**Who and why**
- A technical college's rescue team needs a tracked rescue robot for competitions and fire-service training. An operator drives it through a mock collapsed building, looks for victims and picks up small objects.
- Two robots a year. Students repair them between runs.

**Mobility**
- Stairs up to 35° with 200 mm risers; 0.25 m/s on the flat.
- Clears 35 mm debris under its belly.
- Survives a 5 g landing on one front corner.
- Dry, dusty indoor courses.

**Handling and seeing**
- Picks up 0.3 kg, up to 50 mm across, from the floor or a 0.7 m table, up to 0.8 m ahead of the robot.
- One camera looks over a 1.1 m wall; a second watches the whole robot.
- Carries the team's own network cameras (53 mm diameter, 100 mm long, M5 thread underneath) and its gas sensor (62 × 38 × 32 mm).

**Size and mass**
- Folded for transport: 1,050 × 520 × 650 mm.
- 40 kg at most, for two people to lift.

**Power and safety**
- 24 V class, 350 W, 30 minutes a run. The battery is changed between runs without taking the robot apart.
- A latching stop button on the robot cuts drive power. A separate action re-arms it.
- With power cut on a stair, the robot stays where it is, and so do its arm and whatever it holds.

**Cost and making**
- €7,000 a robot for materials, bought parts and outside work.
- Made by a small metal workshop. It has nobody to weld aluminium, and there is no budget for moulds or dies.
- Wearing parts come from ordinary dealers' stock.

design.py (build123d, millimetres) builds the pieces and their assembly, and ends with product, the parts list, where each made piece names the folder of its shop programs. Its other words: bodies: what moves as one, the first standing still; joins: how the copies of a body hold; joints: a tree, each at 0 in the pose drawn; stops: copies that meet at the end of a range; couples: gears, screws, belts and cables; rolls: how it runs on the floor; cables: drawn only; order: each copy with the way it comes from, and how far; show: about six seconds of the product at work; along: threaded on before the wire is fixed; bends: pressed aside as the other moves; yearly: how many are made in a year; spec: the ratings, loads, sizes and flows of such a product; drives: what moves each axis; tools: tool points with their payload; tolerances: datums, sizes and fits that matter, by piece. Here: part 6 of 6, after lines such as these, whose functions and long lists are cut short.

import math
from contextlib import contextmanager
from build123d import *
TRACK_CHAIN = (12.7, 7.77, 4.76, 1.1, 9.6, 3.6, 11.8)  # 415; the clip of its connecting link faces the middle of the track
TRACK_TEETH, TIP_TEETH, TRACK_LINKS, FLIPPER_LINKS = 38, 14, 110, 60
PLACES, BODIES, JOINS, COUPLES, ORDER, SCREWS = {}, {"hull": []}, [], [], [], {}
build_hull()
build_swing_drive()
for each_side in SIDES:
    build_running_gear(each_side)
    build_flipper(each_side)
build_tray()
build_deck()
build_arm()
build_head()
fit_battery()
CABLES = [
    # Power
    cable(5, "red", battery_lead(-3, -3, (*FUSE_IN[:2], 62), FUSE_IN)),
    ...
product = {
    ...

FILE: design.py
    # Rails; the main leads are 6 mm2, and each branch is 2.5 mm2 behind a blade fuse of its own in the fuse block
    # What ends in a JST VH plug is 1.25 mm2 (AWG 16, 2.6 over the insulation) at most: both branches to the control board, and the servo supply
    #   24 V, 50 A: the 6S pack, strip fuse, isolator; feeds the contactor, the control board (3 A fuse) and the 12 V converter (5 A)
    #   24 V switched, 50 A: the contactor; feeds the board's three bridges (7.5 A), the track drivers (15 A each), the flipper driver (7.5 A) and the servo converter (5 A)
    #   24 V armed, 2 A: relay K1 on the board; feeds the contactor's coil and both track brakes
    #   12 V, 10 A: converter 1; feeds the access point, and through its network leads both cameras and the sensor box
    #   7.4 V, 10 A: converter 2; feeds the wrist board by a two-core lead of 1.25 mm2, which drops 0.45 V with all three servos stalled
    #   5 V, 1 A: the regulator on the board; feeds both controllers, encoders, potentiometers and the thermometer
    # Motors and brakes
    #   right track, left track (limited to 12 A): drivers 1 and 2, by two-core leads of 2.5 mm2 through the tray's grommet
    #   track brakes (0.3 A each): transistor Q2, by the yellow leads beside them; these worms run back, so the brakes hold the robot on a stair
    #   flippers (limited to 4.5 A, their peak torque): driver 3, by a two-core lead of 2.5 mm2; its worm locks itself, and the limiter slips under a blow
    #   yaw (limited to 1.6 A), shoulder and elbow (1 A, their peak torque): bridges U2, U3 and U4, by the red two-core leads of 0.75 mm2; their worms lock themselves
    #   tilt, pan, grip (3.3 A peak each): pulses from the arm controller, by the thin black lead to the wrist board, and from there by leads of their own
    #   the tilt's friction brake holds the head without power; a loaded lift against it takes 2.1 N m, which is 1.26 of the servo's rated 1.5
    # Sensors
    #   encoders of both tracks, and the flippers' absolute one: the grey leads to the board's encoder plugs
    #   potentiometers of yaw, shoulder and elbow: the white leads to the arm controller's analogue inputs; each uses the middle of its 300 degrees
    #   thermometer: the two-wire bus in the thin black lead, whose return carries no servo current
    #   cameras, carbon dioxide and sound unit: the blue and black network leads to the access point, whose serial port reaches the board by the short blue lead
    # Stop: the button (white lead) drops relay K1, and with it contactor and brakes. K1 holds itself, so that only the reset button (white lead) arms the robot again.
    #   Both controllers read the armed rail and clear their commands when it falls. The watchdog transistor Q1 lies in series with the contactor's coil (yellow lead).
    "cables": CABLES,
    "order": ORDER,
    "show": [
        {"move": {"flippers": 45, "left track": 240, "right track": 240, "roll": round(TRACK_TEETH * TRACK_CHAIN[0] * 240 / 360)}, "seconds": 1.5},
        {"move": {"shoulder": 95, "elbow": 85, "yaw": -25, "pan": 45, "tilt": -10}, "seconds": 1.8},
        {"move": {"shoulder": 130, "elbow": 95, "yaw": 10, "pan": 0, "tilt": 10, "grip": 30}, "seconds": 1.3},
        {"move": {"grip": -8}, "seconds": 0.5},
        {"move": {"shoulder": 60, "elbow": 55, "yaw": 0, "tilt": 0, "flippers": 0}, "seconds": 1.4},
    ],
    "spec": {
        "grams": 30000,
        "volts": 24,
        "watts": 350,
        "run_hours": 0.5,
        "loads": [{"joint": "flippers", "newton_metres": 50}, {"joint": "shoulder", "newton_metres": 35}, {"joint": "elbow", "newton_metres": 17}],
    },
}
